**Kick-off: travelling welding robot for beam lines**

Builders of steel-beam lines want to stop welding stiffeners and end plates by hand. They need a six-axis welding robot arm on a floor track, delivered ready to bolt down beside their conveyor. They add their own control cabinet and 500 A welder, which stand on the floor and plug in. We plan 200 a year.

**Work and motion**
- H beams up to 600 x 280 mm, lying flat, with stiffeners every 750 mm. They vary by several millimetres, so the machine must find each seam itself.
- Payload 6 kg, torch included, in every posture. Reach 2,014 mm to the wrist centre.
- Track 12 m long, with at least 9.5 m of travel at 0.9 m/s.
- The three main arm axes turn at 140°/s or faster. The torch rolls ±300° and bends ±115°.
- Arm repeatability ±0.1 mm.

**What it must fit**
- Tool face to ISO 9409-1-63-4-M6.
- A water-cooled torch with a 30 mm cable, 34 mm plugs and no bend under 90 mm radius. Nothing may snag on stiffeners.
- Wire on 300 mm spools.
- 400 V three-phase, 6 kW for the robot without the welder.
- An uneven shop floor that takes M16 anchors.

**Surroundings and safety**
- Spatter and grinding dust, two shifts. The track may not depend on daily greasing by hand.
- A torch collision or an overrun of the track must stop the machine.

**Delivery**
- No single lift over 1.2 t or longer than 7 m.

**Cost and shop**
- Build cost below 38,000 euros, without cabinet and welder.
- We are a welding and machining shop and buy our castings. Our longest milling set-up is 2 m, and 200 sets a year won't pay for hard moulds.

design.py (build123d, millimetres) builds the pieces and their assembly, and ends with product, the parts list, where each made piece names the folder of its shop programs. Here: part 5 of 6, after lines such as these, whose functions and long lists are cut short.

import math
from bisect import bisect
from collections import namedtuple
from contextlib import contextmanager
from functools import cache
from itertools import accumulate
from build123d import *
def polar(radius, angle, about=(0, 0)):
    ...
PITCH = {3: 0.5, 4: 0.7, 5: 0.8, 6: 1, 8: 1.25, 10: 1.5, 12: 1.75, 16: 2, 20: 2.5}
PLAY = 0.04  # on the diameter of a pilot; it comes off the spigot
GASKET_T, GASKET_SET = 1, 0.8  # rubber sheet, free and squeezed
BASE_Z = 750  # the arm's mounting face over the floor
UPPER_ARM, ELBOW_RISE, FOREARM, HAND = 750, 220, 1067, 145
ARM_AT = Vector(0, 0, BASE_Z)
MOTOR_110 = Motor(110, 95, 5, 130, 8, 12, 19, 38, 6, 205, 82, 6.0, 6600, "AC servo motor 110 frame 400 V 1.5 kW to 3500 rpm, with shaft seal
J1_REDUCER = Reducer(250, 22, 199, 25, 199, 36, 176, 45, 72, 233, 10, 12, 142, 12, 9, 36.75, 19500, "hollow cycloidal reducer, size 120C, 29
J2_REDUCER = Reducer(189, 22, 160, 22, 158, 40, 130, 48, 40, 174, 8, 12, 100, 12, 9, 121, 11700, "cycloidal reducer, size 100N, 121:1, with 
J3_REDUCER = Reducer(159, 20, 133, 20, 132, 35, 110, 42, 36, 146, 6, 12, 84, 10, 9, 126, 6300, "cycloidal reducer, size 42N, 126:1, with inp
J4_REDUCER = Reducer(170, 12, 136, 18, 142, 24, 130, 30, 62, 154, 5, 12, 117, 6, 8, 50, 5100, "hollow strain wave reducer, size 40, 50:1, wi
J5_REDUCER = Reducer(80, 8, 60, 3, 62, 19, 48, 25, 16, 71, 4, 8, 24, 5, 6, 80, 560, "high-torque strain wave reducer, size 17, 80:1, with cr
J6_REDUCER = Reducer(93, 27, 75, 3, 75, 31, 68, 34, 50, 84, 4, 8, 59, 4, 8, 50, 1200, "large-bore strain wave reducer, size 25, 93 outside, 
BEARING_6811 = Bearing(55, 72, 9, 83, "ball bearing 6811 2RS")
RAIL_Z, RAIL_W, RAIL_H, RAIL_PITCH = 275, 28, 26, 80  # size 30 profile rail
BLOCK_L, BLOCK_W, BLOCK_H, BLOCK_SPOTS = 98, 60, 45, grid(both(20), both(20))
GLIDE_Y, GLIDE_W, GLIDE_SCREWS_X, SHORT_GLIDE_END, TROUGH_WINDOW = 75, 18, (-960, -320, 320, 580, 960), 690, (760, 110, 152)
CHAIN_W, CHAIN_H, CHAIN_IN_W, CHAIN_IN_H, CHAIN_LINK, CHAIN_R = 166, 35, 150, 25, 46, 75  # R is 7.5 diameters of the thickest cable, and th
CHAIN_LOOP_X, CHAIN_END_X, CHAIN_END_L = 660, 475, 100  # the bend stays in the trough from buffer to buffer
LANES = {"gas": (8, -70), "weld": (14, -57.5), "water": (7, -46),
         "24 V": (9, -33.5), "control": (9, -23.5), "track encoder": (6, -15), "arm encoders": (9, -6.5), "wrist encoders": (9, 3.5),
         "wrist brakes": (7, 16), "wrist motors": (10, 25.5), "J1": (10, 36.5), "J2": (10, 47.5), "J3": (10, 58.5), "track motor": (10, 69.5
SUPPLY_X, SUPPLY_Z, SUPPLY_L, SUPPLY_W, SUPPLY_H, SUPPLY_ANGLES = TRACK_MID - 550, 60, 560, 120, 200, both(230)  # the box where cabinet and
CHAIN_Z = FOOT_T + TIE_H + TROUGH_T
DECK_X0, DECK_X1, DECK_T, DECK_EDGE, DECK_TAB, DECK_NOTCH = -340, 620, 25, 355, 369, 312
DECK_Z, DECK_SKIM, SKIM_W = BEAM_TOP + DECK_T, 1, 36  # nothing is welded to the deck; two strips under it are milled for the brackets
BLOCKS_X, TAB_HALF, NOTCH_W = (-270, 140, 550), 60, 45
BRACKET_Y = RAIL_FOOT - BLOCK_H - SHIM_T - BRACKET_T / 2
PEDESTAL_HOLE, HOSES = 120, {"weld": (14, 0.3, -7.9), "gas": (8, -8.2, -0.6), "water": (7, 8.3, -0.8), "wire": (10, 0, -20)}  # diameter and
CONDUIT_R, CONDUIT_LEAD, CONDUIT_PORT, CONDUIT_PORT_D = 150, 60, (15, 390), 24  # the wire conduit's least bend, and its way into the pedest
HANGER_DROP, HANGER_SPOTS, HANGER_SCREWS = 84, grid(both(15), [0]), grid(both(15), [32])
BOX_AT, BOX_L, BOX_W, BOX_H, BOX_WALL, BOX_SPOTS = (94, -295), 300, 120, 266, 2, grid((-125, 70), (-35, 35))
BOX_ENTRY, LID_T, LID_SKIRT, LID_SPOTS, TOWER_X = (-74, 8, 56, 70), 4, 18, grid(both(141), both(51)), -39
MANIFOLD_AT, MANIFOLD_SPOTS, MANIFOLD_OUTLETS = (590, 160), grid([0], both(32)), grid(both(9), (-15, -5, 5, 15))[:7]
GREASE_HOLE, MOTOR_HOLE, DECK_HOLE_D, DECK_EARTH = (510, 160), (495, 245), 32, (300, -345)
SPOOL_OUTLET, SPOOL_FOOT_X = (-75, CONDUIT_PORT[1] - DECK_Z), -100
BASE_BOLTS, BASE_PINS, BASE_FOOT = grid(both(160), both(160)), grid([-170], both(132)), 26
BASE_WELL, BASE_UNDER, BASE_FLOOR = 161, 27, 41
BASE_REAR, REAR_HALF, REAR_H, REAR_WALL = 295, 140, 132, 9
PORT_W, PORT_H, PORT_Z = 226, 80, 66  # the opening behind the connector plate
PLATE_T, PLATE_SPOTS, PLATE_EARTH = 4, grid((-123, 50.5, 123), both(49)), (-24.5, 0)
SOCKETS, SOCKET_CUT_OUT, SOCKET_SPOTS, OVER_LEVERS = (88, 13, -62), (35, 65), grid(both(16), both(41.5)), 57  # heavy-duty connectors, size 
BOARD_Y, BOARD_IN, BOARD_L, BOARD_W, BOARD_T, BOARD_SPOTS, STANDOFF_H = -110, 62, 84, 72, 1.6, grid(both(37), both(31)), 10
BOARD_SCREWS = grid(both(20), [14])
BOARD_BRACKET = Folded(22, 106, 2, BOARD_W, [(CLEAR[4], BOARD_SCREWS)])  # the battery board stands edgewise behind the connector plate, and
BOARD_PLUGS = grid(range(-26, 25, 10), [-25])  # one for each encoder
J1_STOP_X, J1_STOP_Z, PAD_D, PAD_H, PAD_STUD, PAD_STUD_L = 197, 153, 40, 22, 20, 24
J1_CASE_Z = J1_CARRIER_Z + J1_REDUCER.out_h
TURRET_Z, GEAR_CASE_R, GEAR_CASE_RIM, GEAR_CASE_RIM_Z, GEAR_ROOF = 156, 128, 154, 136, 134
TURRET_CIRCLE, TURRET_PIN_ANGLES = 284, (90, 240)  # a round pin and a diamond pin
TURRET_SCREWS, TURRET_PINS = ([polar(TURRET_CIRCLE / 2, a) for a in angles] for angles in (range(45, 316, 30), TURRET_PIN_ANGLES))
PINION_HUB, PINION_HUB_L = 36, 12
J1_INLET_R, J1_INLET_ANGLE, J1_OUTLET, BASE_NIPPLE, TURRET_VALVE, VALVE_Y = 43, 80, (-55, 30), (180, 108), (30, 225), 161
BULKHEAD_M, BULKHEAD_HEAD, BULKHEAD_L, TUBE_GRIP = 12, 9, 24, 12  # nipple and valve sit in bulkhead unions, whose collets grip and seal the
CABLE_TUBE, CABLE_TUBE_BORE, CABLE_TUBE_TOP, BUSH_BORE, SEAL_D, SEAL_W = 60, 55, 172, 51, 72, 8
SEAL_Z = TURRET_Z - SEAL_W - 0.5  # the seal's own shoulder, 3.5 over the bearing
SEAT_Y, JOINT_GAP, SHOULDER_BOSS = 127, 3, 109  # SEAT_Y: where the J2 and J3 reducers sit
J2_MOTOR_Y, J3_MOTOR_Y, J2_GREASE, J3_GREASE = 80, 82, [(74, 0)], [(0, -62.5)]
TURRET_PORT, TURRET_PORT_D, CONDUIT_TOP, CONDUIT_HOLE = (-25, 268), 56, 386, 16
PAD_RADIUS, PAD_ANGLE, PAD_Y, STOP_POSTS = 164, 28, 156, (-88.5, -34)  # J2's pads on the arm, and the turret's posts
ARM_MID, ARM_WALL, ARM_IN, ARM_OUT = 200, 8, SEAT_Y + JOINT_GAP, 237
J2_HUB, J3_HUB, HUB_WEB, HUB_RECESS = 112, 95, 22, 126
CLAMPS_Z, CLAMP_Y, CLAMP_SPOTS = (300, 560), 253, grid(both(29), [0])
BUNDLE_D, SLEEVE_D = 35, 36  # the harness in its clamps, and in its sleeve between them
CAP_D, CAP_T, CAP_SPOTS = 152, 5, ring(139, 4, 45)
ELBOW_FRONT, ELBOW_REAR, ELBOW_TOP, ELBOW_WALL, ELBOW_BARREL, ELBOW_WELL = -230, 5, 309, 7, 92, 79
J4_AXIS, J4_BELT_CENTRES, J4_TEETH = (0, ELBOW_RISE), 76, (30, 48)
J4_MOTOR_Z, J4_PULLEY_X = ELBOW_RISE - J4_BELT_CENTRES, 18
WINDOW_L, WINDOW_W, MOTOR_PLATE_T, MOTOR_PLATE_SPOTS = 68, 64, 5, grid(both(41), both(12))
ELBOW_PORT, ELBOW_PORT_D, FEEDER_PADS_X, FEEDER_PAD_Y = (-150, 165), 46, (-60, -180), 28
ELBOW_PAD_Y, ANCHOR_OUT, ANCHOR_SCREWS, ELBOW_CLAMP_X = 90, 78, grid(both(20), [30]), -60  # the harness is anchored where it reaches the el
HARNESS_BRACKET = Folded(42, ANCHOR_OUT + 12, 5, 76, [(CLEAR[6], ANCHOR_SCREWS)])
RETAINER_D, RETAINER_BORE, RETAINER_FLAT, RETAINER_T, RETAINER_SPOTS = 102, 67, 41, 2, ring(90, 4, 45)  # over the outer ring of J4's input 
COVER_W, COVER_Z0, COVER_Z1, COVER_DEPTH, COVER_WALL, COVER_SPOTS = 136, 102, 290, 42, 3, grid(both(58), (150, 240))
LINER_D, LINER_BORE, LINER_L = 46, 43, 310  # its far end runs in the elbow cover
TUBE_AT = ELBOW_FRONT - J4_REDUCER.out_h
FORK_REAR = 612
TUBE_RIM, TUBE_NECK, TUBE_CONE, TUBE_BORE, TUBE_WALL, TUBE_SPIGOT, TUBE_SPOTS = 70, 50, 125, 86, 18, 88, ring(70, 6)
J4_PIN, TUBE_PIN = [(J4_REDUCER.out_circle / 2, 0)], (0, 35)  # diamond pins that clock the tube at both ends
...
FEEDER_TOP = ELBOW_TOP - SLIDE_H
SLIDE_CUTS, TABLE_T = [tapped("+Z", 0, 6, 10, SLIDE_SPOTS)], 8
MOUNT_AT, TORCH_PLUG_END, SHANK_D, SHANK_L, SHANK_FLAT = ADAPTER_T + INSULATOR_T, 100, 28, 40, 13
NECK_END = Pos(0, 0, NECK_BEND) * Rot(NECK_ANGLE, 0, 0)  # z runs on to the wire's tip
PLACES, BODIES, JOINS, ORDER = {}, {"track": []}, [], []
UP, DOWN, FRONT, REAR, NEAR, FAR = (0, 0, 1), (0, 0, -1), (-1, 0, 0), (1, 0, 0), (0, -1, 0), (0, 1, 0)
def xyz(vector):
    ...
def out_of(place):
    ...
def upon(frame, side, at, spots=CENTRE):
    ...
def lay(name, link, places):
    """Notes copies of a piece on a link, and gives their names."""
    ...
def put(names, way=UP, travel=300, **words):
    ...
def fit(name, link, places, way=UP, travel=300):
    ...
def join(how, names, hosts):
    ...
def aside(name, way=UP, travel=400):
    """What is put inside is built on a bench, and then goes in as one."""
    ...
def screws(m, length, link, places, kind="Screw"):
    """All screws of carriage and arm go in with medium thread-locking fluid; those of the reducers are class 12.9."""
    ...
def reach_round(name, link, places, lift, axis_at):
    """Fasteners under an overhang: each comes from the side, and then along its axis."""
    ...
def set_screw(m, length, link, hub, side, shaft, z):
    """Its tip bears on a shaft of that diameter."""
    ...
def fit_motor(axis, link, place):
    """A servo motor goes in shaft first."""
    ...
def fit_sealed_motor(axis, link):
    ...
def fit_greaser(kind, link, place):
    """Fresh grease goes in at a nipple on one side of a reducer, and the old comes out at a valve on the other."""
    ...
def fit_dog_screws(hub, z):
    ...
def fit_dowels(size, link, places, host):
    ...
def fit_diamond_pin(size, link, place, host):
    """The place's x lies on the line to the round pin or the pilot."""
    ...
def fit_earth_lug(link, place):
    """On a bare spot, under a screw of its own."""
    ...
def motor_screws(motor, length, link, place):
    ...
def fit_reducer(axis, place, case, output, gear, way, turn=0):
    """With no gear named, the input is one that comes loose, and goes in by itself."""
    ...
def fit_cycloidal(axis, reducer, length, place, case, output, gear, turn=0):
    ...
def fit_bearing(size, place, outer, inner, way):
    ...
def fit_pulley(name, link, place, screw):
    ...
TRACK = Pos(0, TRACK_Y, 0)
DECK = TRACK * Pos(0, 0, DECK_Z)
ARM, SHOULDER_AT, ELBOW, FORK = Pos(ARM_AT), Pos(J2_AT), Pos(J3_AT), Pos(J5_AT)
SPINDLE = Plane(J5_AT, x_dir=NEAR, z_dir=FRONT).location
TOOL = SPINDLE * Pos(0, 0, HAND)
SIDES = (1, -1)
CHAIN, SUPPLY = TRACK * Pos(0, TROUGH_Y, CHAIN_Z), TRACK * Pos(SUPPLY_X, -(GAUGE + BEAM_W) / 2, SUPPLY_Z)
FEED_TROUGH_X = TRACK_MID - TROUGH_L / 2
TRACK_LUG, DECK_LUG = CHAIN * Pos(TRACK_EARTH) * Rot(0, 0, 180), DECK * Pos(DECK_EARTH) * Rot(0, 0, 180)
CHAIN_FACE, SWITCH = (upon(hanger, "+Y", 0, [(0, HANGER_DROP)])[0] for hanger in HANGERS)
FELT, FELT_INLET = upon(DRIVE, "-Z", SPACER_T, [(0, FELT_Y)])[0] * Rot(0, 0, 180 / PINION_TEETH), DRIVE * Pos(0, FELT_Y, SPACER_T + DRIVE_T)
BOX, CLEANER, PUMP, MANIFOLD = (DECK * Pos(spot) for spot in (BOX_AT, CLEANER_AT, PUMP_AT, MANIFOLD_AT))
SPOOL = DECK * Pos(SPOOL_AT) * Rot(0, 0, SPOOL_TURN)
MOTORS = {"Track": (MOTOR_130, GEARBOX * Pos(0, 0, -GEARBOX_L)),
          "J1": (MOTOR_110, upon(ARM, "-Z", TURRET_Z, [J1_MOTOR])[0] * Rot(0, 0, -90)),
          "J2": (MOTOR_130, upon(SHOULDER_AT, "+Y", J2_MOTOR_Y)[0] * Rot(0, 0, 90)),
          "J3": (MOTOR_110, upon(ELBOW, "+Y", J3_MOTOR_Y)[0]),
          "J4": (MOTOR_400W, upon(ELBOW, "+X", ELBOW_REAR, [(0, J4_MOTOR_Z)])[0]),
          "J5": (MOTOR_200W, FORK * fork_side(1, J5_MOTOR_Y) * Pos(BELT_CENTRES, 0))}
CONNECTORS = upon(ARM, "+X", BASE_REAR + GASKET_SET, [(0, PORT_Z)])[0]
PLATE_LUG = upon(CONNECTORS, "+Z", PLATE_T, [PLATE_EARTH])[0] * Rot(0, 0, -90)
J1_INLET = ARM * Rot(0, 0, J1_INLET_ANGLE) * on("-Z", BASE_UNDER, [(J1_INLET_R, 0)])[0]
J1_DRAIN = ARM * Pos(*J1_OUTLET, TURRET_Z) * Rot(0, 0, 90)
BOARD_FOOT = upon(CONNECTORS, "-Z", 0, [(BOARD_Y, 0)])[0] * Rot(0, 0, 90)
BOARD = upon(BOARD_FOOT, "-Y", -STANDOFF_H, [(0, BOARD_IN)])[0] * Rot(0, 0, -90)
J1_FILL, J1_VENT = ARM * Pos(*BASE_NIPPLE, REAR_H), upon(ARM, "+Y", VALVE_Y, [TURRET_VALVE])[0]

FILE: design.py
def lay_base_and_turret():
    reducer, motor = upon(ARM, "-Z", J1_CASE_Z)[0], MOTORS["J1"][1]
    with aside("base"):
        base = fit("Base", "carriage", ARM)
        fit("Stop pad", "carriage", ARM * Pos(J1_STOP_X, 0, J1_STOP_Z))
        fit_greaser("elbow", "carriage", J1_INLET)
        fit_greaser("bulkhead", "carriage", J1_FILL)
        fit_greaser("nipple", "carriage", J1_FILL * Pos(0, 0, BULKHEAD_HEAD))
        with aside("turret"):
            case = fit("Gear case", "turret", ARM)
            join("press", fit("J1 shaft seal", "turret", ARM * Pos(0, 0, SEAL_Z)), case)
            with aside("J1 centre gear", DOWN, 150):  # it stands on the press's table for its bearing, whose outer ring then slides into the case
                gear = fit("J1 reducer input", "J1 gear", reducer)
                _, inner = fit_bearing(6814, ARM * Pos(0, 0, GEAR_ROOF), "turret", "J1 gear", UP)
                join("press", [inner], gear)
            fit_cycloidal("J1", J1_REDUCER, 40, reducer, "turret", "carriage", None)
            dowel, diamond = upon(ARM, "+Z", TURRET_Z - 15, TURRET_PINS)
            fit_dowels("10x28", "turret", [dowel], case)
            fit_diamond_pin("10x28", "turret", diamond * Rot(0, 0, sum(TURRET_PIN_ANGLES) / 2 - 90), case)
            fit_greaser("elbow", "turret", J1_DRAIN)
            turret = fit("Turret", "turret", ARM)
            join("press", fit("Turret grommet", "turret", upon(ARM, "+Y", 155, [TURRET_PORT]), FAR, 60), turret)
            join("press", fit("Conduit grommet", "turret", ARM * Pos(*HOSES["wire"][1:], CONDUIT_TOP), UP, 40), turret)
            fit_greaser("bulkhead", "turret", J1_VENT)
            fit_greaser("valve", "turret", J1_VENT * Pos(0, 0, BULKHEAD_HEAD))
            screws(10, 35, "turret", upon(ARM, "-Z", GEAR_CASE_RIM_Z, TURRET_SCREWS))
        screws(12, 35, "carriage", upon(ARM, "-Z", BASE_UNDER, output_bolts(J1_REDUCER)))
        with aside("J1 cable tube", DOWN):
            tube = join("press", fit("J1 cable tube", "carriage", ARM), base)
            for end in on("+Z", CABLE_TUBE_TOP) + on("-Z", BASE_UNDER - 4):
                join("press", fit("Tube bush", "carriage", ARM * end, out_of(end), 40), tube)
    reach_round("Washer M16", "carriage", upon(ARM, "+Z", BASE_FOOT, BASE_BOLTS), 40, ARM_AT)
    reach_round("Screw M16x50", "carriage", upon(ARM, "+Z", BASE_FOOT + 3, BASE_BOLTS), 75, ARM_AT)
    fit("Plate gasket", "carriage", CONNECTORS * Pos(0, 0, -GASKET_SET), REAR, 60)
    with aside("connector plate", REAR, 80):
        fit("Connector plate", "carriage", CONNECTORS)
        with aside("board bracket", FRONT, 60):
            bracket = fit("Board bracket", "carriage", BOARD_FOOT)
            join("press", fit("Standoff", "carriage", upon(BOARD_FOOT, "-Y", 0, STANDOFFS), NEAR, 30), bracket)
        screws(4, 6, "carriage", upon(BOARD_FOOT, "+Z", BOARD_BRACKET.t, on_foot(BOARD_SCREWS)))
        fit("Socket", "carriage", upon(CONNECTORS, "+Z", PLATE_T, [(y, 0) for y in SOCKETS]), REAR, 60)
        screws(4, 8, "carriage", upon(CONNECTORS, "+Z", PLATE_T + SOCKET_FLANGE, SOCKET_SCREWS))
        washer = fit_earth_lug("carriage", PLATE_LUG)
        fit("Washer M6", "carriage", washer, REAR, 40)
        screws(6, 8, "carriage", [washer * Pos(0, 0, 1.6)])
        put(lay("Battery board", "carriage", BOARD), path=[[0, 5, 0], [-120, 0, 0]])
        screws(3, 8, "carriage", upon(BOARD, "+Z", BOARD_T, BOARD_SPOTS))
    screws(5, 12, "carriage", upon(CONNECTORS, "+Z", PLATE_T, PLATE_SPOTS))
    fit("Socket hood", "carriage", PLACES["Socket"], REAR, 60)
    with aside("J1 motor"):
        fit_sealed_motor("J1", "turret")
        fit("J1 pinion", "J1 rotor", motor, DOWN, 60)
        set_screw(5, 8, "J1 rotor", motor, "-X", MOTOR_110.shaft, PINION_Z[0] + PINION_HUB_L / 2)
    motor_screws(MOTOR_110, 25, "turret", motor)


def lay_main_drive(axis, reducer, length, frame, motor_y, grease, link, output, turn):
    """A cycloidal reducer and the motor behind it."""
    place, (motor, motor_at) = upon(frame, "+Y", SEAT_Y)[0], MOTORS[axis]
    fit_cycloidal(axis, reducer, length, place, link, output, f"{axis} rotor", turn)
    fit_greaser("nipple", link, upon(frame, "-Y", motor_y, grease)[0])
    with aside(f"{axis} motor", NEAR, 300):
        fit_sealed_motor(axis, link)
    motor_screws(motor, 25, link, motor_at)
    screws(6, 25, f"{axis} rotor", upon(place, "+Z", gear_screw_z(motor, motor_y)))


def close_hub(frame, reducer):
    web, washer = SEAT_Y + reducer.out_h + HUB_WEB, {10: 2, 12: 2.5}[reducer.out_bolt]
    fit(f"Washer M{reducer.out_bolt}", "upper arm", upon(frame, "+Y", web, output_bolts(reducer)), FAR, 60)
    screws(reducer.out_bolt, 40, "upper arm", upon(frame, "+Y", web + washer, output_bolts(reducer)))
    join("press", fit("Hub plug", "upper arm", upon(frame, "+Y", web), FAR, 60), ["Upper arm-1"])
    fit_greaser("valve", "upper arm", upon(frame, "+Y", web)[0])
    fit("Hub cap", "upper arm", upon(frame, "+Y", ARM_OUT), FAR, 60)
    screws(4, 12, "upper arm", upon(frame, "+Y", ARM_OUT + CAP_T, CAP_SPOTS))


def fit_clamps(name, link, places):
    way, feet = out_of(places[0]), [foot for place in places for foot in upon(place, "+Z", CLAMP_FOOT, CLAMP_SPOTS)]
    fit(name, link, places, way, 60)
    fit("Washer M6", link, feet, way, 60)
    screws(6, 20, link, [foot * Pos(0, 0, 1.6) for foot in feet])


def lay_upper_arm():
    lay_main_drive("J2", J2_REDUCER, 35, SHOULDER_AT, J2_MOTOR_Y, J2_GREASE, "turret", "upper arm", 90)
    with aside("upper arm", FAR, 150):
        fit("Upper arm", "upper arm", SHOULDER_AT)
        fit("Stop pad", "upper arm", upon(SHOULDER_AT, "-Y", PAD_Y, PAD_SPOTS), NEAR, 60)
        fit_clamps("Harness clamp", "upper arm", upon(SHOULDER_AT, "+Y", CLAMP_Y, [(0, z) for z in CLAMPS_Z]))
    close_hub(SHOULDER_AT, J2_REDUCER)


def lay_belt_motor(axis, link, pulley, lift, screw):
    """A wrist motor on its slotted plate, which tensions the belt."""
    motor, place = MOTORS[axis]
    with aside(f"{axis} motor", out_of(place), 160):
        fit(f"{axis} motor plate", link, place)
        fit_motor(axis, link, place)
        motor_screws(motor, 12, link, place)
        fit_pulley(pulley, f"{axis} rotor", place * Pos(0, 0, lift), screw)
    fit("Washer M5", link, upon(place, "+Z", MOTOR_PLATE_T, MOTOR_PLATE_SPOTS), out_of(place), 60)
    screws(5, 16, link, upon(place, "+Z", MOTOR_PLATE_T + 1, MOTOR_PLATE_SPOTS))


ROLL, COUPLER = upon(ELBOW, "+X", 0, [J4_AXIS])[0], ELBOW * Pos(*COUPLER_AT, ELBOW_TOP)
FEEDER = ELBOW * Pos(FEEDER_X, 0, FEEDER_TOP)
HOSE_SADDLE = upon(FEEDER, "+Y", FEEDER_W / 2, [HOSE_CLAMP_AT])[0] * Rot(0, 0, -90)  # the hoses run along its y

def lay_elbow():
    reducer = upon(ELBOW, "-X", ELBOW_FRONT, [J4_AXIS])[0]
    with aside("elbow", NEAR, 150):
        elbow = fit("Elbow", "elbow", ELBOW)
        join("press", fit("Elbow grommet", "elbow", upon(ELBOW, "+Y", 86, [ELBOW_PORT]), FAR, 40), elbow)
        lay_main_drive("J3", J3_REDUCER, 35, ELBOW, J3_MOTOR_Y, J3_GREASE, "elbow", "upper arm", 0)
        with aside("J4 reducer", FRONT):
            fit_reducer("J4", reducer, "elbow", "forearm", "J4 input", UP)
            tube = fit("J4 input tube", "J4 input", ROLL, REAR, 60)
            fit_dog_screws(reducer, J4_HUB_Z + J4_SOCKET / 2)
            fit_diamond_pin("6x16", "forearm", upon(reducer, "+Z", J4_REDUCER.out_h - 8, J4_PIN)[0], ["J4 reducer output-1"])
        screws(5, 25, "elbow", upon(reducer, "+Z", J4_REDUCER.flange_t, bolts(J4_REDUCER)))
        join("press", fit_bearing(6811, ROLL * Pos(0, 0, ELBOW_REAR - BEARING_6811.width), "elbow", "J4 input", REAR), elbow + tube)
        fit("Bearing retainer", "elbow", ROLL * Pos(0, 0, ELBOW_REAR), REAR, 60)
        screws(4, 12, "elbow", upon(ROLL, "+Z", ELBOW_REAR + RETAINER_T, RETAINER_SPOTS))
        join("glue", fit("J4 liner", "forearm", ROLL * Pos(0, 0, TUBE_AT), FRONT, LINER_L + 20), ["J4 reducer output-1"])
        fit("Pulley 48T", "J4 input", ROLL * Pos(0, 0, J4_PULLEY_X), REAR, 60)
        fit_dog_screws(ROLL, J4_PULLEY_X + PULLEY_DOG_Z)
        lay_belt_motor("J4", "elbow", "Pulley 30T", J4_PULLEY_X - ELBOW_REAR, 12)
        put(lay("J4 belt", "elbow", MOTORS["J4"][1] * Pos(0, 0, J4_PULLEY_X - ELBOW_REAR) * Rot(0, 0, 90)), in_place="wound")  # hung on the motor's pulley and slid over the other before the motor is drawn back
        fit("Elbow cover", "elbow", upon(ELBOW, "+X", ELBOW_REAR), REAR, 80)
        screws(4, 16, "elbow", upon(ELBOW, "+X", ELBOW_REAR + 6, COVER_SPOTS))
        anchor = upon(ELBOW, "+Y", ELBOW_PAD_Y, [ANCHOR_AT])[0]
        fit("Harness bracket", "elbow", anchor, FAR, 60)
        screws(6, 20, "elbow", upon(anchor, "+Z", HARNESS_BRACKET.t, on_foot(ANCHOR_SCREWS)))
        fit_clamps("Elbow clamp", "elbow", upon(anchor, "+Y", 0, [(0, ANCHOR_OUT)]))
        fit_clamps("Elbow clamp", "elbow", [upon(ELBOW, "+Y", ELBOW_PAD_Y, [ELBOW_CLAMP_AT])[0] * Rot(0, 0, 90)])
    close_hub(ELBOW, J3_REDUCER)


def lay_feeder():
    bracket = ELBOW * Pos(*SPRING_BRACKET_AT, ELBOW_TOP)
    spring = bracket * Pos(0, -BALL_OUT, -SPRING_DROP)
    with aside("wire feeder"):
        fit("Feeder shelf", "elbow", ELBOW * Pos(0, 0, ELBOW_TOP))
        with aside("feeder on its slide", DOWN, 60):
            put(lay("Feeder slide", "elbow", ELBOW * Pos(SLIDE_X, 0, ELBOW_TOP)) + lay("Feeder table", "feeder", FEEDER * Pos(0, 0, SLIDE_H)))
            fit("Wire feeder", "feeder", FEEDER, DOWN, 60)
            screws(6, 20, "feeder", upon(FEEDER, "+Z", TABLE_T, FEEDER_SPOTS))
            fit_clamps("Hose saddle", "feeder", [HOSE_SADDLE])
        screws(6, 20, "elbow", upon(ELBOW, "+Z", ELBOW_TOP + SHELF_T, SLIDE_SCREWS))
        fit("Spring bracket", "elbow", bracket * Rot(180, 0, 0), DOWN, 60)
        screws(6, 20, "elbow", upon(bracket, "+Z", SHELF_T, SPRING_SCREWS))
        put(lay("Gas spring rod", "elbow", spring) + lay("Gas spring tube", "feeder", spring), NEAR, 60)  # a hand presses it in by 5; its rod points down when the arm welds
        fit("Nut M8", "elbow", upon(spring, "+Y", BALL_OUT + SPRING_BRACKET.t), FAR, 30)
        fit("Lead coupler", "elbow", COUPLER, DOWN, 60)
        screws(6, 20, "elbow", upon(COUPLER, "+Z", SHELF_T, COUPLER_SPOTS))
    screws(8, 25, "elbow", upon(ELBOW, "+Z", ELBOW_TOP + SHELF_T, FEEDER_PAD_SPOTS))


CLIP, SLIP_RING = FORK * Pos(-CLIP_S, 0, CLIP_Z), TOOL * Pos(0, 0, ADAPTER_BACK)


def lay_wrist():
    """The fixed parts slide into one bore and are held by screws; shaft, rotor and reducer are built on the bench and go in last."""
    reducer = SPINDLE * Pos(0, 0, WRIST_FRONT)
    flange = reducer * Pos(0, 0, J6_REDUCER.out_h)
    wrist = fit("Wrist", "wrist", FORK)
    outer, _ = fit_bearing(6809, SPINDLE * Pos(0, 0, J6_BEARING_S), "wrist", "J6 rotor", FRONT)
    join("press", [outer], wrist)
    put(lay("J6 brake", "wrist", SPINDLE) + lay("J6 brake disc", "J6 rotor", SPINDLE), FRONT, 120)
    screws(3, 16, "wrist", upon(FORK, "+X", -BRAKE_SCREW_S, BRAKE_SPOTS))
    for name, s in zip(("J6 encoder", "J6 stator"), J6_SET_S):
        fit(name, "wrist", SPINDLE, FRONT, 120)
        set_screw(4, 8, "wrist", SPINDLE, "-X", STATOR_D - PLAY, s)
    fit("Wrist socket", "wrist", upon(FORK, "+X", -WRIST_BACK - 1, WRIST_SOCKETS), REAR, 80)
    fit("Lead clip", "wrist", CLIP, UP, 40)
    fit("Clip screw with thread lock", "wrist", upon(CLIP, "+Z", CLIP_T), UP, 40)
    with aside("J6 drive", FRONT, 120):
        shaft = fit("J6 shaft", "J6 rotor", SPINDLE)
        for name in ("J6 rotor", "J6 code ring"):  # against the collar, and against the rotor
            join("glue", fit(name, "J6 rotor", SPINDLE, REAR, 80), shaft)
        for side in DOG_SIDES:
            fit_dowels("3x6", "J6 rotor", upon(SPINDLE, side, int(side[0] + "1") * (J6_SHAFT_BORE / 2 + 0.2), [(0, DRIVE_PIN_S)]), shaft)
        fit_reducer("J6", reducer, "wrist", "flange", "J6 rotor", FRONT)  # pressed on to the collar while the shaft stands on its other end
        join("press", ["J6 reducer input-1"], shaft)
    screws(4, 35, "wrist", upon(reducer, "+Z", J6_REDUCER.flange_t, bolts(J6_REDUCER)))
    tool_flange = fit("Tool flange", "flange", flange, FRONT, 60)
    screws(4, 16, "flange", upon(flange, "+Z", FLANGE_T - 5, output_bolts(J6_REDUCER)))
    join("glue", fit("J6 liner", "flange", SPINDLE, FRONT, 150), tool_flange)
    fit_diamond_pin("6x16", "flange", upon(TOOL, "+Z", -7, TOOL_PIN)[0], tool_flange)


def lay_forearm():
    tube = upon(ELBOW, "-X", TUBE_AT, [J4_AXIS])[0]
    reducer, trunnion = upon(FORK, "-Y", FORK_SEAT + J5_REDUCER.flange_t)[0], upon(FORK, "-Y", -WRIST_SIDE)[0]
    with aside("forearm", FRONT, 300):
        forearm = fit("Forearm", "forearm", FORK)
        join("press", fit("Forearm entry", "forearm", upon(FORK, "+X", FORK_REAR - 6), REAR, 40), forearm)
        fit_diamond_pin("6x16", "forearm", upon(tube, "-Z", TUBE_END + 9, [TUBE_PIN])[0] * Rot(0, 0, 90), forearm)
        fit("Forearm tube", "forearm", tube, REAR, 60)
        screws(8, 30, "forearm", upon(tube, "-Z", TUBE_END - TUBE_WALL, TUBE_SPOTS))
        with aside("wrist", FRONT, 150):
            lay_wrist()
        fit_reducer("J5", reducer, "forearm", "wrist", None, FAR)
        cap = upon(FORK, "+Y", FORK_SEAT + J5_REDUCER.flange_t)[0]
        with aside("J5 bearing cap", FAR, 60):  # a sleeve through the cap backs the inner ring while the wave generator is pressed in
            housing = fit("J5 bearing cap", "forearm", cap)
            rings = fit_bearing(6802, cap * Pos(0, 0, J5_BEARING_Z), "forearm", "J5 input", NEAR)
            join("press", rings, housing + fit("J5 reducer input", "J5 input", reducer, NEAR, 60))
        screws(4, 25, "forearm", upon(cap, "+Z", J5_CAP_T, bolts(J5_REDUCER)))
        fit("J5 clamp plate", "wrist", upon(FORK, "-Y", J5_SCREW_Y), NEAR, 140)
        screws(5, 25, "wrist", upon(FORK, "-Y", J5_SCREW_Y - CLAMP_PLATE_T, output_bolts(J5_REDUCER)))
        with aside("J5 trunnion", NEAR, 80):  # it stands on its collar while its bearing is pressed on; the outer ring floats in the fork
            pin = fit("Trunnion", "wrist", trunnion)
            _, inner = fit_bearing(6810, upon(FORK, "-Y", -J5_BEARING_Y)[0], "forearm", "wrist", FAR)
            join("press", [inner], pin)
        screws(4, 25, "wrist", upon(trunnion, "+Z", TRUNNION_L, TRUNNION_SPOTS))
        pulley = upon(FORK, "+Y", J5_PULLEY_Y)[0]
        fit("Key", "J5 input", pulley, pulley.x_axis.direction, 5)
        lay_belt_motor("J5", "forearm", "Pulley 24T", J5_PULLEY_Y - J5_MOTOR_Y, 10)
        fit_pulley("Input pulley 24T", "J5 input", pulley, 10)
        put(lay("J5 belt", "forearm", FORK * fork_side(1, J5_PULLEY_Y)), in_place="wound")  # hung on the motor's pulley, it goes on together with the other before the motor is drawn back
        for way in SIDES:
            cover = FORK * fork_side(way, FORK_SIDE + GASKET_SET)
            fit("Fork gasket", "forearm", FORK * fork_side(way, FORK_SIDE), out_of(cover), 60)
            fit("Fork cover", "forearm", cover, out_of(cover), 60)
            screws(4, 20, "forearm", upon(cover, "+Z", 9, FORK_SCREWS))
    reach_round("Screw M6x30", "forearm", upon(tube, "+Z", TUBE_SEAT, output_bolts(J4_REDUCER)), 120, tube.position)  # a ball-end driver reaches these along the flutes, 15 degrees off their axes


WEDGE = TOOL * Plane((WEDGE_T / 2, 0, 0), x_dir=UP, z_dir=FRONT).location
SENSOR = WEDGE * Plane((*under_sensor(0), WEDGE_T / 2), x_dir=(*polar(1, -NECK_ANGLE), 0), z_dir=(*polar(1, 90 - NECK_ANGLE), 0)).location
GLAND = upon(SENSOR, "-X", POD_X, [GLAND_SPOT])[0]
CAMERA, LASER = SENSOR * Pos(*CAMERA_AT, SENSOR_FLOOR) * Rot(0, 0, CAMERA_TOE), SENSOR * Pos(*LASER_AT, SENSOR_FLOOR)


def lay_torch():
    with aside("tool adapter", FRONT, 60):
        adapter = fit("Tool adapter", "flange", TOOL)
        put(lay("Slip ring stator", "wrist", SLIP_RING) + lay("Slip ring rotor", "flange", SLIP_RING), REAR, 60)
        screws(3, 16, "flange", upon(TOOL, "+Z", SLIP_SCREW_Z, SLIP_SPOTS))
    screws(6, 16, "flange", upon(TOOL, "+Z", ADAPTER_T - 7, TOOL_SPOTS))
    join("press", fit("Ceramic pin", "flange", upon(TOOL, "+Z", ADAPTER_T - 7, MOUNT_PIN), FRONT, 40), adapter)
    fit("Insulator", "flange", TOOL * Pos(0, 0, ADAPTER_T), FRONT, 60)
    mount = fit("Breakaway mount", "flange", TOOL, FRONT, 60)
    screws(5, 25, "flange", upon(TOOL, "+Z", MOUNT_AT + 8, MOUNT_SPOTS))
    put(lay("Torch neck", "flange", TOOL) + lay("Gas nozzle", "flange", TOOL * NECK_END) + lay("Contact tip", "flange", TOOL * NECK_END), FRONT, 80)
    for back in (12, 28):
        set_screw(6, 10, "flange", TOOL, "+X", 2 * SHANK_FLAT, MOUNT_NOSE - back)
    fit_dowels("4x12", "flange", upon(TOOL, "+Y", MOUNT_PAD - 6, [(0, t) for t in WEDGE_PINS]), mount)
    bracket = fit("Sensor bracket", "flange", WEDGE, UP, 60)
    dowel, diamond = upon(SENSOR, "+Z", -8, [(x, 0) for x in SENSOR_PINS])
    fit_dowels("4x12", "flange", [dowel], bracket)
    fit_diamond_pin("4x12", "flange", diamond, bracket)
    screws(5, 20, "flange", upon(TOOL, "+Y", MOUNT_PAD + WEDGE_FOOT, [(0, t - 3) for t in WEDGE_SCREWS]))
    lid_way, sight = out_of(SENSOR), SENSOR.x_axis.direction
    with aside("seam sensor", lid_way, 100):
        fit("Sensor housing", "flange", SENSOR)
        fit("Camera", "flange", CAMERA, lid_way, 60)
        fit("Line laser", "flange", LASER, lid_way, 60)
        screws(3, 10, "flange", upon(SENSOR, "-Z", 0, OPTICS_SCREWS))
        fit(f"O-ring {LENS_D + 1}x{GLASS_CORD}", "flange", upon(SENSOR, "+X", GLASS_SEAT + GLASS_CORD / 2, LENSES), sight, 30)
        fit("Sensor window", "flange", upon(SENSOR, "+X", SENSOR_L - GLASS_T, LENSES), sight, 30)
        fit("Spatter shield", "flange", upon(SENSOR, "+X", SENSOR_L), sight, 30)
        screws(3, 8, "flange", upon(SENSOR, "+X", SENSOR_L + SHIELD_T, SHIELD_SPOTS))
        fit("Cable gland", "flange", GLAND, -sight, 30)
    screws(5, 12, "flange", upon(SENSOR, "+Z", SENSOR_FLOOR, [(x, 0) for x in SENSOR_SCREWS]))
    fit("Sensor gasket", "flange", SENSOR * Pos(0, 0, SENSOR_TOP), lid_way, 60)
    fit("Sensor lid", "flange", SENSOR * Pos(0, 0, SENSOR_TOP + GASKET_SET), lid_way, 60)
    screws(3, 8, "flange", upon(SENSOR, "+Z", SENSOR_H, LID_SCREWS))


def copies(name, shape):
    return [place * shape for place in PLACES[name]]


def cap_screws(m, length):
    return copies(f"Screw M{m}x{length}", make_cap_screw(m, length))


# ================================================================ cables
HARNESS_R, SLEEVE_R, EARTH = 45, 110, "#7fae1f plastic"
# Each lead's diameter and its spot in the harness.
HARNESS = {**HOSES, "feeder": (9, -9.7, 7.9), "breakaway": (5, -14, -3.9), "sensor": (5, -3.6, 4.2),
           "J1": (9, 20, 4), "J2": (9, -20, 4), "J3": (9, 3.4, 5.7), "J4": (7, -2.4, 11.5), "J5": (6, 10.6, -8), "J6": (6, -10.1, -8.7),
           "J1 encoder": (5, 17, 12), "J2 encoder": (5, -17, 12), "J3 encoder": (5, 13.9, -3.3), "J4 encoder": (5, 10.6, 5.4), "J5 encoder": (5, 8.8, 10.6), "J6 encoder": (5, 4.1, 12.8)}
IN_SADDLE = {"weld": (5.3, 0.1), "gas": (-2.2, -8.2), "water": (-1.4, 8.3), "feeder": (-7, -0.4), "breakaway": (-7.3, 6.8)}


def via(link, frame, *points, radius=0):
    """Corners of a cable's way on one link."""
    return [(link, (frame * Pos(point)).position, radius) for point in points]


def cable(d, corners, finish="black rubber"):
    """A cable from corner to corner, rounded to 3.2 diameters or to the corner's own radius."""
    ways = [(b[1] - a[1]).normalized() for a, b in zip(corners, corners[1:])]
    through = [(corners[0][0], corners[0][1], ways[0])]
    for (link, point, radius), before, after in zip(corners[1:], ways, ways[1:]):
        back = (radius or 3.2 * d) * math.tan(math.radians(before.get_angle(after)) / 2)
        through += [(link, point - before * back, before), (link, point + after * back, after)] if back > 2 else [(link, point, after)]
    through.append((corners[-1][0], corners[-1][1], ways[-1]))
    return {"d": d, "finish": finish, "through": [[link, xyz(point), xyz(way)] for link, point, way in through]}


def spine():
    """The harness's middle: up through J1, out of the turret, past J2 and J3, through the anchor and along the elbow's side."""
    outside, clamps, side = CLAMP_Y + 32, CLAMP_Y + BUNDLE_D / 2, ELBOW_PAD_Y + BUNDLE_D / 2
    return [*via("carriage", ARM, (0, 0, 5)), *via("turret", ARM, (0, 0, TURRET_PORT[1]), radius=HARNESS_R), *via("turret", ARM, (2 * TURRET_PORT[0], outside, TURRET_PORT[1]), radius=SLEEVE_R),
            *via("upper arm", SHOULDER_AT, (0, outside, 0), (0, clamps, 200), (0, clamps, 640), (0, outside, UPPER_ARM), radius=SLEEVE_R),
            *via("elbow", ELBOW, (ELBOW_PORT[0], outside, ELBOW_PORT[1]), radius=SLEEVE_R),
            *via("elbow", ELBOW, (ELBOW_PORT[0], side, ELBOW_PORT[1]), (ELBOW_CLAMP_X + 30, side, ELBOW_PORT[1]), (0, side, ELBOW_PORT[1]), radius=HARNESS_R)]


def harness(lead, count):
    """A lead's first corners along the harness."""
    middle = spine()
    ways = [(b[1] - a[1]).normalized() for a, b in zip(middle, middle[1:])]
    off = Vector(*HARNESS[lead][1:], 0)
    corners = [("carriage", middle[0][1] + off, 0)]
    for (link, point, radius), before, after in zip(middle[1:count], ways, ways[1:]):
        mitre = (before + after).normalized()
        shift = off - before * (off.dot(mitre) / before.dot(mitre))
        off = shift - after * shift.dot(after)
        corners.append((link, point + shift, radius))
    return corners


def harness_sleeve():
    """A spatter-proof textile sleeve from the turret's grommet to the elbow's anchor; each clamp squeezes it on the leads."""
    return [cable(SLEEVE_D, via("turret", ARM, (TURRET_PORT[0], (CLAMP_Y + 32) / 2, TURRET_PORT[1])) + spine()[2:8] + via("elbow", ELBOW, (ELBOW_PORT[0], ELBOW_PAD_Y + ANCHOR_OUT - 10, ELBOW_PORT[1])))]


def to_feeder(lead, past, *end):
    """From the elbow's clamp in a hanging loop, which takes up the feeder's stroke; under the saddle, and round to the feeder's back."""
    (u, v), back = IN_SADDLE[lead], FEEDER_L / 2 - HOSE_CLAMP_AT[0]
    v += HOSE_CLAMP_D / 2
    return via("feeder", HOSE_SADDLE, (u - 45, -170, v + 12), (u, -45, v), radius=SLEEVE_R) + via("feeder", HOSE_SADDLE, (u, back + past, v)) + via("feeder", ELBOW * Pos(FEEDER_X + FEEDER_L / 2, 0), *end)


def from_socket(lead, count):
    """From the base's sockets, under its floor and into the harness."""
    _, u, v = HARNESS[lead]
    y = SOCKETS[{"J1": 0, "J2": 0, "J3": 0, "J4": 1, "J5": 1, "J6": 1}.get(lead, 2)] + v
    z = PORT_Z + u
    return via("carriage", ARM, (BASE_REAR - SOCKET_IN + 4, y, z), (250, y, z), (212, 2 * v + u / 2, 17), (165, 2 * v + u / 2, 17), (115, 2 * v + u / 2, 5)) + harness(lead, count)


def to_socket(axis, link, k, reach):
    """The last straight into a motor's power or encoder socket."""
    motor, place = MOTORS[axis]
    mouth_at = motor_sockets(motor)[k]
    return via(link, place, mouth_at + (reach, 0, 0), mouth_at)


def wrist_leads(k, tail):
    """J5's and J6's power leads, or their encoders': to the coupler behind the elbow, and from there through J4 beside the torch cable."""
    side, cheek, leads = 1 - 2 * k, 4 + 6 * k - WRIST_GAP, []  # J6's leads turn between the wrist's cheek and the torch cable
    socket_y, socket_z = WRIST_SOCKETS[k]
    ends = {"J5": via("forearm", FORK, (560, -14 - 6 * k, 24), (505, -34, 60 + 8 * side)) + to_socket("J5", "forearm", k, 14),
            "J6": via("forearm", FORK, (560, -22, 12 * k), (450, -38, 6 + 8 * side), (396, -36, 48 + 5 * side), (390, -76, 50 + 5 * side), (-6, -82, 5 * side))
            + via("wrist", FORK, (-6, cheek, 5 * side), (36, cheek, 5 * side), (36, cheek, socket_z), (15 - WRIST_BACK, socket_y, socket_z))}
    for n, (axis, end) in enumerate(ends.items()):
        d, (x, z), (y_in, z_in) = HARNESS[axis + tail][0], COUPLER_WAYS[2 * n + k], BESIDE_TORCH[2 * n + k]
        leads.append(cable(d, from_socket(axis + tail, 10) + via("elbow", COUPLER, (x, 60 - 9 * k, -132 - 7 * n), (x, 60 - 9 * k, z), (x, COUPLER_W / 2, z))))
        liner = via("elbow", ELBOW, (COUPLER_AT[0] + x, y_in, ELBOW_TOP + z), (COUPLER_AT[0] + x, y_in, ELBOW_RISE + z_in)) + via("forearm", FORK, (FORK_REAR + 150, y_in, z_in))
        liner += via("forearm", FORK, *((x, *ENTRY_WAYS[2 * n + k]) for x in (FORK_REAR + 40, FORK_REAR - 30)))
        leads.append(cable(d, via("elbow", COUPLER, (x, -COUPLER_W / 2, z)) + liner + end))
    groove = [(39 / math.hypot(socket_y, socket_z)) * c for c in WRIST_SOCKETS[k]]
    for s in ([STATOR_S + 2, BRAKE_S + 6], [ENCODER_S + 4])[k]:  # wires from the socket to stator and brake, or to the encoder
        leads.append(cable(2, via("wrist", FORK, (-WRIST_BACK - 6, *groove), (4 - s, *groove), (-s, *(0.92 * c for c in groove)))))
    return leads


def sensor_leads():
    """To the coupler; with J6's leads through J4, the fork's left arm and J5's trunnion, and over the wrist to the slip ring; and from that to the sensor."""
    d, (x, z), (y_in, z_in) = HARNESS["sensor"][0], COUPLER_WAYS[-1], BESIDE_TORCH[-1]
    arm = from_socket("sensor", 10) + via("elbow", COUPLER, (x, 54, -132), (x, 54, z), (x, COUPLER_W / 2, z))
    forearm = via("elbow", COUPLER, (x, -COUPLER_W / 2, z)) + via("elbow", ELBOW, (COUPLER_AT[0] + x, y_in, ELBOW_TOP + z), (COUPLER_AT[0] + x, y_in, ELBOW_RISE + z_in))
    forearm += via("forearm", FORK * Pos(FORK_REAR, 0), *((x, y_in, z_in) for x in (180, 150)), *((x, *ENTRY_WAYS[-1]) for x in (40, -30)))
    forearm += via("forearm", FORK, (556, -32, 12), (450, -44, 22), (400, -44, 58), (390, -76, 68), (40, -80, 24), (0, -82, 10))
    forearm += via("wrist", FORK, (0, -22, 10), (0, -22, CLIP_Z + CLIP_D / 2)) + via("wrist", CLIP, *((x, CLIP_Y, CLIP_D / 2) for x in (CLIP_W, CLIP_W / 2, -CLIP_W / 2, -2 * CLIP_W)))
    forearm += via("wrist", SLIP_RING, (*SLIP_IN, SLIP_IN_END - 12), (*SLIP_IN, SLIP_IN_END))
    tool = via("flange", SLIP_RING, (*SLIP_OUT, SLIP_OUT_END), (*SLIP_OUT, SLIP_OUT_END + 20)) + via("flange", GLAND, (0, 0, 45), (0, 0, -SENSOR_WALL - 8))
    return [cable(d, way) for way in (arm, forearm, tool)]


def motor_leads():
    leads = []
    for k, tail in enumerate(("", " encoder")):
        ways = {"J1": (2, via("turret", ARM, (-22, 195 + 9 * k, TURRET_PORT[1] - 10 * k), (75, 195, 290 + 30 * k)) + to_socket("J1", "turret", k, 40 + 8 * k)),
                "J2": (1, via("turret", ARM, (*HARNESS["J2" + tail][1:], 225), *[(-125, -40, 335), (-128, -113, 345)] * k) + to_socket("J2", "turret", k, 60 - 43 * k)),
                "J3": (10, via("elbow", ELBOW, (20, 114 + 8 * k, 140), (118, 108 + 8 * k, 60)) + to_socket("J3", "elbow", k, 52 + 16 * k)),
                "J4": (8, via("elbow", ELBOW, (ELBOW_PORT[0] + 4, 55, ELBOW_PORT[1] - 8 * k)) + to_socket("J4", "elbow", k, 16))}  # plugged on before the motor goes in
        leads += [cable(HARNESS[axis + tail][0], from_socket(axis + tail, count) + rest) for axis, (count, rest) in ways.items()] + wrist_leads(k, tail)
    return leads


def battery_leads():
    """A pair from each plug of the battery board to the signal socket, where it joins its encoder's lead."""
    poles = [(SOCKETS[2] + 2.5 * k - 6, 26) for k in range(len(BOARD_PLUGS))]
    return [cable(2, via("carriage", BOARD, (x + 1, y, BOARD_T + 3), (x + 1, y, pole[0] - BOARD_Y - STANDOFF_H)) + via("carriage", CONNECTORS, (*pole, PLATE_T - SOCKET_IN))) for (x, y), pole in zip(BOARD_PLUGS[::-1], poles)]

WINDOW_X = FEED_TROUGH_X + TROUGH_WINDOW[0]


def from_supply(k):
    """Out of a gland under the supply box, and along the floor under the near beam."""
    x = SUPPLY_L / 2 - 30 * (k + 2)
    return via("track", SUPPLY, (x, -SUPPLY_W / 2, 0), (x, -SUPPLY_W / 2, 8 - SUPPLY_Z)), SUPPLY_X + x


def through_chain(lead, x=None):
    """From the supply box up through the trough's window, over the fixed end's comb, round the bend and out of the moving end; as far as x, or to where it turns off with its neighbours."""
    y, out, floor, (start, gland_x) = LANES[lead][1], CHAIN_LOOP_X + CHAIN_R, 8 - CHAIN_Z, from_supply(list(LANES).index(lead))
    start += via("track", CHAIN, (gland_x, y, floor), (WINDOW_X, y, floor), (WINDOW_X, y, LOWER_RUN), (CHAIN_FIXED_X, y, LOWER_RUN))
    bend = via("chain", CHAIN, (out, y, LOWER_RUN), (out, y, UPPER_RUN), radius=CHAIN_R - 0.1)
    return start + bend + via("carriage", CHAIN, (CHAIN_END_X + CHAIN_END_L, y, UPPER_RUN), (CHAIN_END_X - 105 + y if x is None else x, y, UPPER_RUN))


# The leads that rise through the deck: their hole, and their spot in it.
RISERS = {"J1": (RISER_HOLES[0], (-3, -5)), "J2": (RISER_HOLES[0], (6, 0)), "J3": (RISER_HOLES[0], (-3, 5)), "wrist brakes": (RISER_HOLES[1], (-3, -5)), "wrist motors": (RISER_HOLES[1], (2, 3)),
          "arm encoders": (RISER_HOLES[2], (-1, 3)), "wrist encoders": (RISER_HOLES[2], (6.5, -2)), "track motor": (MOTOR_HOLE, (2, -4)), "track encoder": (MOTOR_HOLE, (-3, 6))}


def carriage_leads():
    x, _, top = TERMINALS
    under, leads = CHAIN_Z + UPPER_RUN - DECK_Z, []

    def terminal(y, z, dx=15):
        return via("carriage", BOX, (x + dx, y, top), (x + dx, y, z))

    def from_box(lead, reach, rest, finish="black rubber"):
        d, y, z = OUTLET_LEADS[lead]
        leads.append(cable(d, terminal(y, z) + via("carriage", BOX, (reach, y, z)) + rest, finish))

    for lead, z in (("24 V", 150), ("control", 165)):  # these two cross over the hoses
        (d, u, v), lane = FLOOR_LEADS[lead], LANES[lead][1]
        over = via("carriage", CHAIN, (120, lane, UPPER_RUN + 18), (BOX_AT[0] + u, lane, UPPER_RUN + 18)) + via("carriage", BOX, (u, v, under + 18), (u, v, z))
        leads.append(cable(d, through_chain(lead, 200) + over + terminal(v, z, -2)[::-1]))
    motor = {"track motor": to_socket("Track", "carriage", 0, 54), "track encoder": to_socket("Track", "carriage", 1, 72)}
    for lead, (hole, spot) in RISERS.items():
        way, riser = through_chain(lead), DECK * Pos(hole) * Pos(spot)
        top_z = (motor[lead][0][1].Z if lead in motor else BASE_Z + PORT_Z + HOOD_ENTRY[0]) - DECK_Z
        if lead == "track encoder":  # it goes round the others
            way = through_chain(lead, 320) + via("carriage", DECK, (320, 170, under))
        else:
            way += via("carriage", DECK, (way[-1][1].X, hole[1] - 60, under))
        leads.append(cable(LANES[lead][0], way + via("carriage", riser, (0, 0, under), (0, 0, top_z)) + motor.get(lead, [])))
    for lead, turn_x, past in (("weld", 0, 80), ("gas", -14, 57), ("water", 14, 105)):
        (d, u, v), y = HARNESS[lead], FEEDER_INLETS[lead]
        foot = via("carriage", Pos(u, v), (0, 0, DECK_Z + under), (0, 0, BASE_Z))
        head = to_feeder(lead, past, *[(past, 70, INLET_Z)] * (y < 0), (past, y, INLET_Z), (INLET_L, y, INLET_Z))
        leads.append(cable(d, through_chain(lead, turn_x) + foot + harness(lead, 10)[1:] + head))
    hood = DECK * Pos(RISER_HOLES[2]) * Pos(-6, -7)
    from_box("tool", 200, via("carriage", hood, (0, 0, 320), (0, 0, BASE_Z + PORT_Z + HOOD_ENTRY[0] - DECK_Z)))
    from_box("plate earth", 190, via("carriage", PLATE_LUG, (LUG_L + 70, -110, 3), (LUG_L + 70, 0, 3), (LUG_L, 0, 3)), EARTH)
    from_box("cleaner", 230, via("carriage", CLEANER, (-100, 0, 60), (-46, 0, 60)))
    from_box("pump", 215, via("carriage", PUMP, (-100, 0, 40), (-30, 0, 40)))
    from_box("deck earth", 172, via("carriage", DECK_LUG, (LUG_L + 16, 0, 3), (LUG_L, 0, 3)), EARTH)
    (d, u, v), (earth, gland_x) = FLOOR_LEADS["switch"], from_supply(-1)
    return leads + [cable(5, terminal(35, 200, -15) + via("carriage", BOX, (TOWER_X, 0, 215), (TOWER_X, 0, BOX_H))),
                    cable(5, terminal(-35, STOP_BUTTON[1], -15) + via("carriage", BOX, (70, 0, STOP_BUTTON[1]), (BOX_L / 2 - 45, 0, STOP_BUTTON[1]))),
                    cable(d, terminal(v, 85, -18) + via("carriage", BOX, (u, v, 85), (u, v, -DECK_T - HANGER_DROP)) + via("carriage", SWITCH, (-46, 0, -60), (-46, 0, 25), (-24, 0, 25))),
                    cable(4, earth + via("track", CHAIN, (gland_x, -100, 8 - CHAIN_Z), (WINDOW_X + 35, -90, -65), (WINDOW_X + 35, 10, -65), (WINDOW_X + 35, 10, 4)) + via("track", TRACK_LUG, (LUG_L + 20, 0, 3), (LUG_L, 0, 3)), EARTH)]


def grease_lines():
    """From the pump to the distributor, and from that to each guide block and to the felt pinion; and J1's inlet and outlet, which end in the bulkheads' sockets."""
    under, block_y = 304, BRACKET_Y + 26  # they are clipped under the deck, over the chain and its leads
    crossings = [[(300, 180), (-199, 235)], [(405, -120), (-199, -200)], [(330, 195), (211, 260)], [(420, -135), (211, -260)], [(470, 205)], [(450, -100)]]
    blocks = [(x + way * BLOCK_L / 2, way, side * block_y) for x, way in zip(BLOCKS_X, (1, 1, -1)) for side in SIDES]
    holes = [polar(7, angle, GREASE_HOLE) for angle in (190, 240, 140, 290, 90, 340)]
    lines = [via("carriage", PUMP, (0, 85, 50), (0, 130, 50)) + via("carriage", MANIFOLD, (0, -45, 35), (0, -23, 35))]
    starts = [via("carriage", MANIFOLD, (u, v, 68), (u, v, 86 + 4.5 * k)) for k, (u, v) in enumerate(MANIFOLD_OUTLETS)]
    for start, hole, crossing, (x, way, y) in zip(starts, holes, crossings, blocks):
        lines.append(start + via("carriage", TRACK, (*hole, start[-1][1].Z), *((*spot, under) for spot in [hole, *crossing]), (x + 30 * way, y, under), (x + 30 * way, y, RAIL_Z), (x, y, RAIL_Z)))
    lines.append(starts[-1] + via("carriage", DECK, (520, 120, 113)) + via("carriage", FELT_INLET, (120, 0, 8), (12, 0, 8)))
    socket = (0, 0, TUBE_GRIP - BULKHEAD_L)
    lines.append(via("carriage", J1_FILL, socket) + via("carriage", ARM, (*BASE_NIPPLE, 19), (195, 42, 19), (130, 42, 19)) + via("carriage", J1_INLET, (70, 0, 8), (12, 0, 8)))
    lines.append(via("turret", J1_DRAIN, (12, 0, 8), (45, 0, 8)) + via("turret", ARM, (-20, 95, 200)) + via("turret", J1_VENT, (0, 0, -56), socket))
    return [cable(4, line, "white plastic") for line in lines]


def tool_leads():
    rear = FEEDER_X + FEEDER_L / 2
    # The wire's conduit turns into the pedestal's far side, rises through J1, and slides in the upper arm's two eyes; its loop behind the elbow is the length that J2, J3 and the feeder's slide take up.
    (d, u, v), eye, (x, z) = HOSES["wire"], (EYE_X, CLAMP_Y + EYE_R), SPOOL_OUTLET
    wire = via("carriage", SPOOL, (x, 0, z), (x - CONDUIT_LEAD, 0, z), radius=CONDUIT_R)
    wire += via("carriage", Pos(u, v), (0, 0, CONDUIT_PORT[1]), (0, 0, BASE_Z), radius=CONDUIT_R)
    wire += via("turret", ARM, (u, v, CONDUIT_TOP + CONDUIT_R), radius=CONDUIT_R) + via("upper arm", SHOULDER_AT, (*eye, CLAMPS_Z[0] - CONDUIT_R - 10), (*eye, UPPER_ARM - 25), radius=CONDUIT_R)
    wire += via("feeder", ELBOW, (rear + 260, 200, -25), (rear + 260, 0, ELBOW_RISE), (rear + INLET_L, 0, ELBOW_RISE), radius=CONDUIT_R)
    # The torch cable runs straight through J4, the fork and J6. As J5 bends it bows out of the bell mouth and the fork, and draws the feeder along its slide.
    # Its jacketed, interlocked sheath locks at R90, so the gas spring's pull can't draw it tighter.
    torch = via("feeder", ELBOW, (FEEDER_X - FEEDER_L / 2 - 12, 0, ELBOW_RISE)) + via("forearm", FORK, (FORK_REAR, 0, 0), (BELL_X, 0, 0))
    torch += via("wrist", FORK, (-WRIST_BACK, 0, 0)) + via("flange", TOOL, (0, 0, TORCH_PLUG_END))
    feeder = [cable(HARNESS[lead][0], from_socket(lead, 10) + to_feeder(lead, past, (past, y, z), (0, y, z))) for lead, past, y, z in (("feeder", 34, 10, 157), ("breakaway", 46, -20, 157))]
    laser = via("flange", CAMERA, (-33, 15, 15), (-33, 40, 15)) + via("flange", LASER, (-36, -35, 15), (-36, -13, 15))
    return [cable(d, wire), cable(TORCH_CABLE, torch), cable(3, laser), *feeder, *sensor_leads()]


# ================================================================ the bill of pieces
ORANGE, YELLOW, BLUE, RED = "#ff6200 paint", "#f2c500 paint", "#4da3ff paint", "#d81e10 paint"
STEEL, CAST_ALLOY, BAR_ALLOY = "mild steel S235", "aluminium A356", "aluminium 6061-T6"  # the foundry delivers A356 heat-treated to T6
MADE = [(STEEL, BLUE, ["Beam", "Tie", "Foot", "End plate", "Rail seat", "Rack seat", "Angle", "Switch flag", "Lifting peg", "Stop block", "Chain trough"]),
        (STEEL, YELLOW, ["Deck", "Pedestal tube", "Gusset", "Top plate", "Hanger", "Block bracket", "Drive spacer", "Drive plate"]),
        ("cast iron", ORANGE, ["Base"]), ("ductile iron", ORANGE, ["Turret"]), (CAST_ALLOY, ORANGE, ["Gear case", "Upper arm", "Elbow", "Forearm", "Fork cover", "Wrist"]),
        (BAR_ALLOY, ORANGE, ["Forearm tube", "Hub cap", "Feeder shelf"]), (BAR_ALLOY, "aluminium", ["J5 bearing cap"]), (STEEL, ORANGE, ["Connector plate", "Harness bracket", "Spring bracket"]),
        ("PA12", ORANGE, ["Elbow cover", "Harness clamp", "Elbow clamp", "Hose saddle"]),
        ("steel C45", "blackened steel", ["J1 cable tube", "J4 input tube", "Trunnion", "J6 shaft", "Tool flange", "Hub plug"]), ("case-hardening steel 16MnCr5", "steel", ["J1 pinion"]),
        (STEEL, "zinc steel", ["J4 motor plate", "J5 motor plate", "J5 clamp plate", "Bearing retainer", "Board bracket"]), ("PA6", "white plastic", ["J4 liner", "J6 liner"]), ("phenolic laminate", "#d9d2bd plastic", ["Insulator"]),
        (BAR_ALLOY, RED, ["Tool adapter", "Sensor bracket", "Sensor housing", "Sensor lid"]), ("copper", "copper", ["Spatter shield"]),
        ("rubber NBR", "black rubber", ["Plate gasket", "Fork gasket", "Sensor gasket"]), ("FR4", "green plastic", ["Battery board"])]
STANDARDS = {"Screw": "ISO4762", "Set screw": "ISO4026", "Countersunk screw": "ISO10642", "Bolt": "ISO4017", "Nut": "ISO4032", "Washer": "ISO7089", "Dowel": "ISO2338", "O-ring": "ORING"}
REDUCERS = {"J1": J1_REDUCER, "J2": J2_REDUCER, "J3": J3_REDUCER, "J4": J4_REDUCER, "J5": J5_REDUCER, "J6": J6_REDUCER}


def catalogue(name, grams, finish="steel", cuts=(), **words):
    return {"bought": name, "grams": round(grams), "finish": finish, **({"threads": [t | {"from": xyz(t["from"]), "to": xyz(t["to"])} for t in threads(cuts)]} if cuts else {}), **words}


def thread(d, pitch, z0, z1, male=True, x=0):
    return [{"male": male, "d": d, "pitch": pitch, "from": [x, 0, z0], "to": [x, 0, z1]}]


def ball_stud_thread(x):
    return [{"male": True, "d": BALL_STUD, "pitch": PITCH[BALL_STUD], "from": [x, BALL_OUT, 0], "to": [x, BALL_OUT + BALL_STUD_L, 0]}]
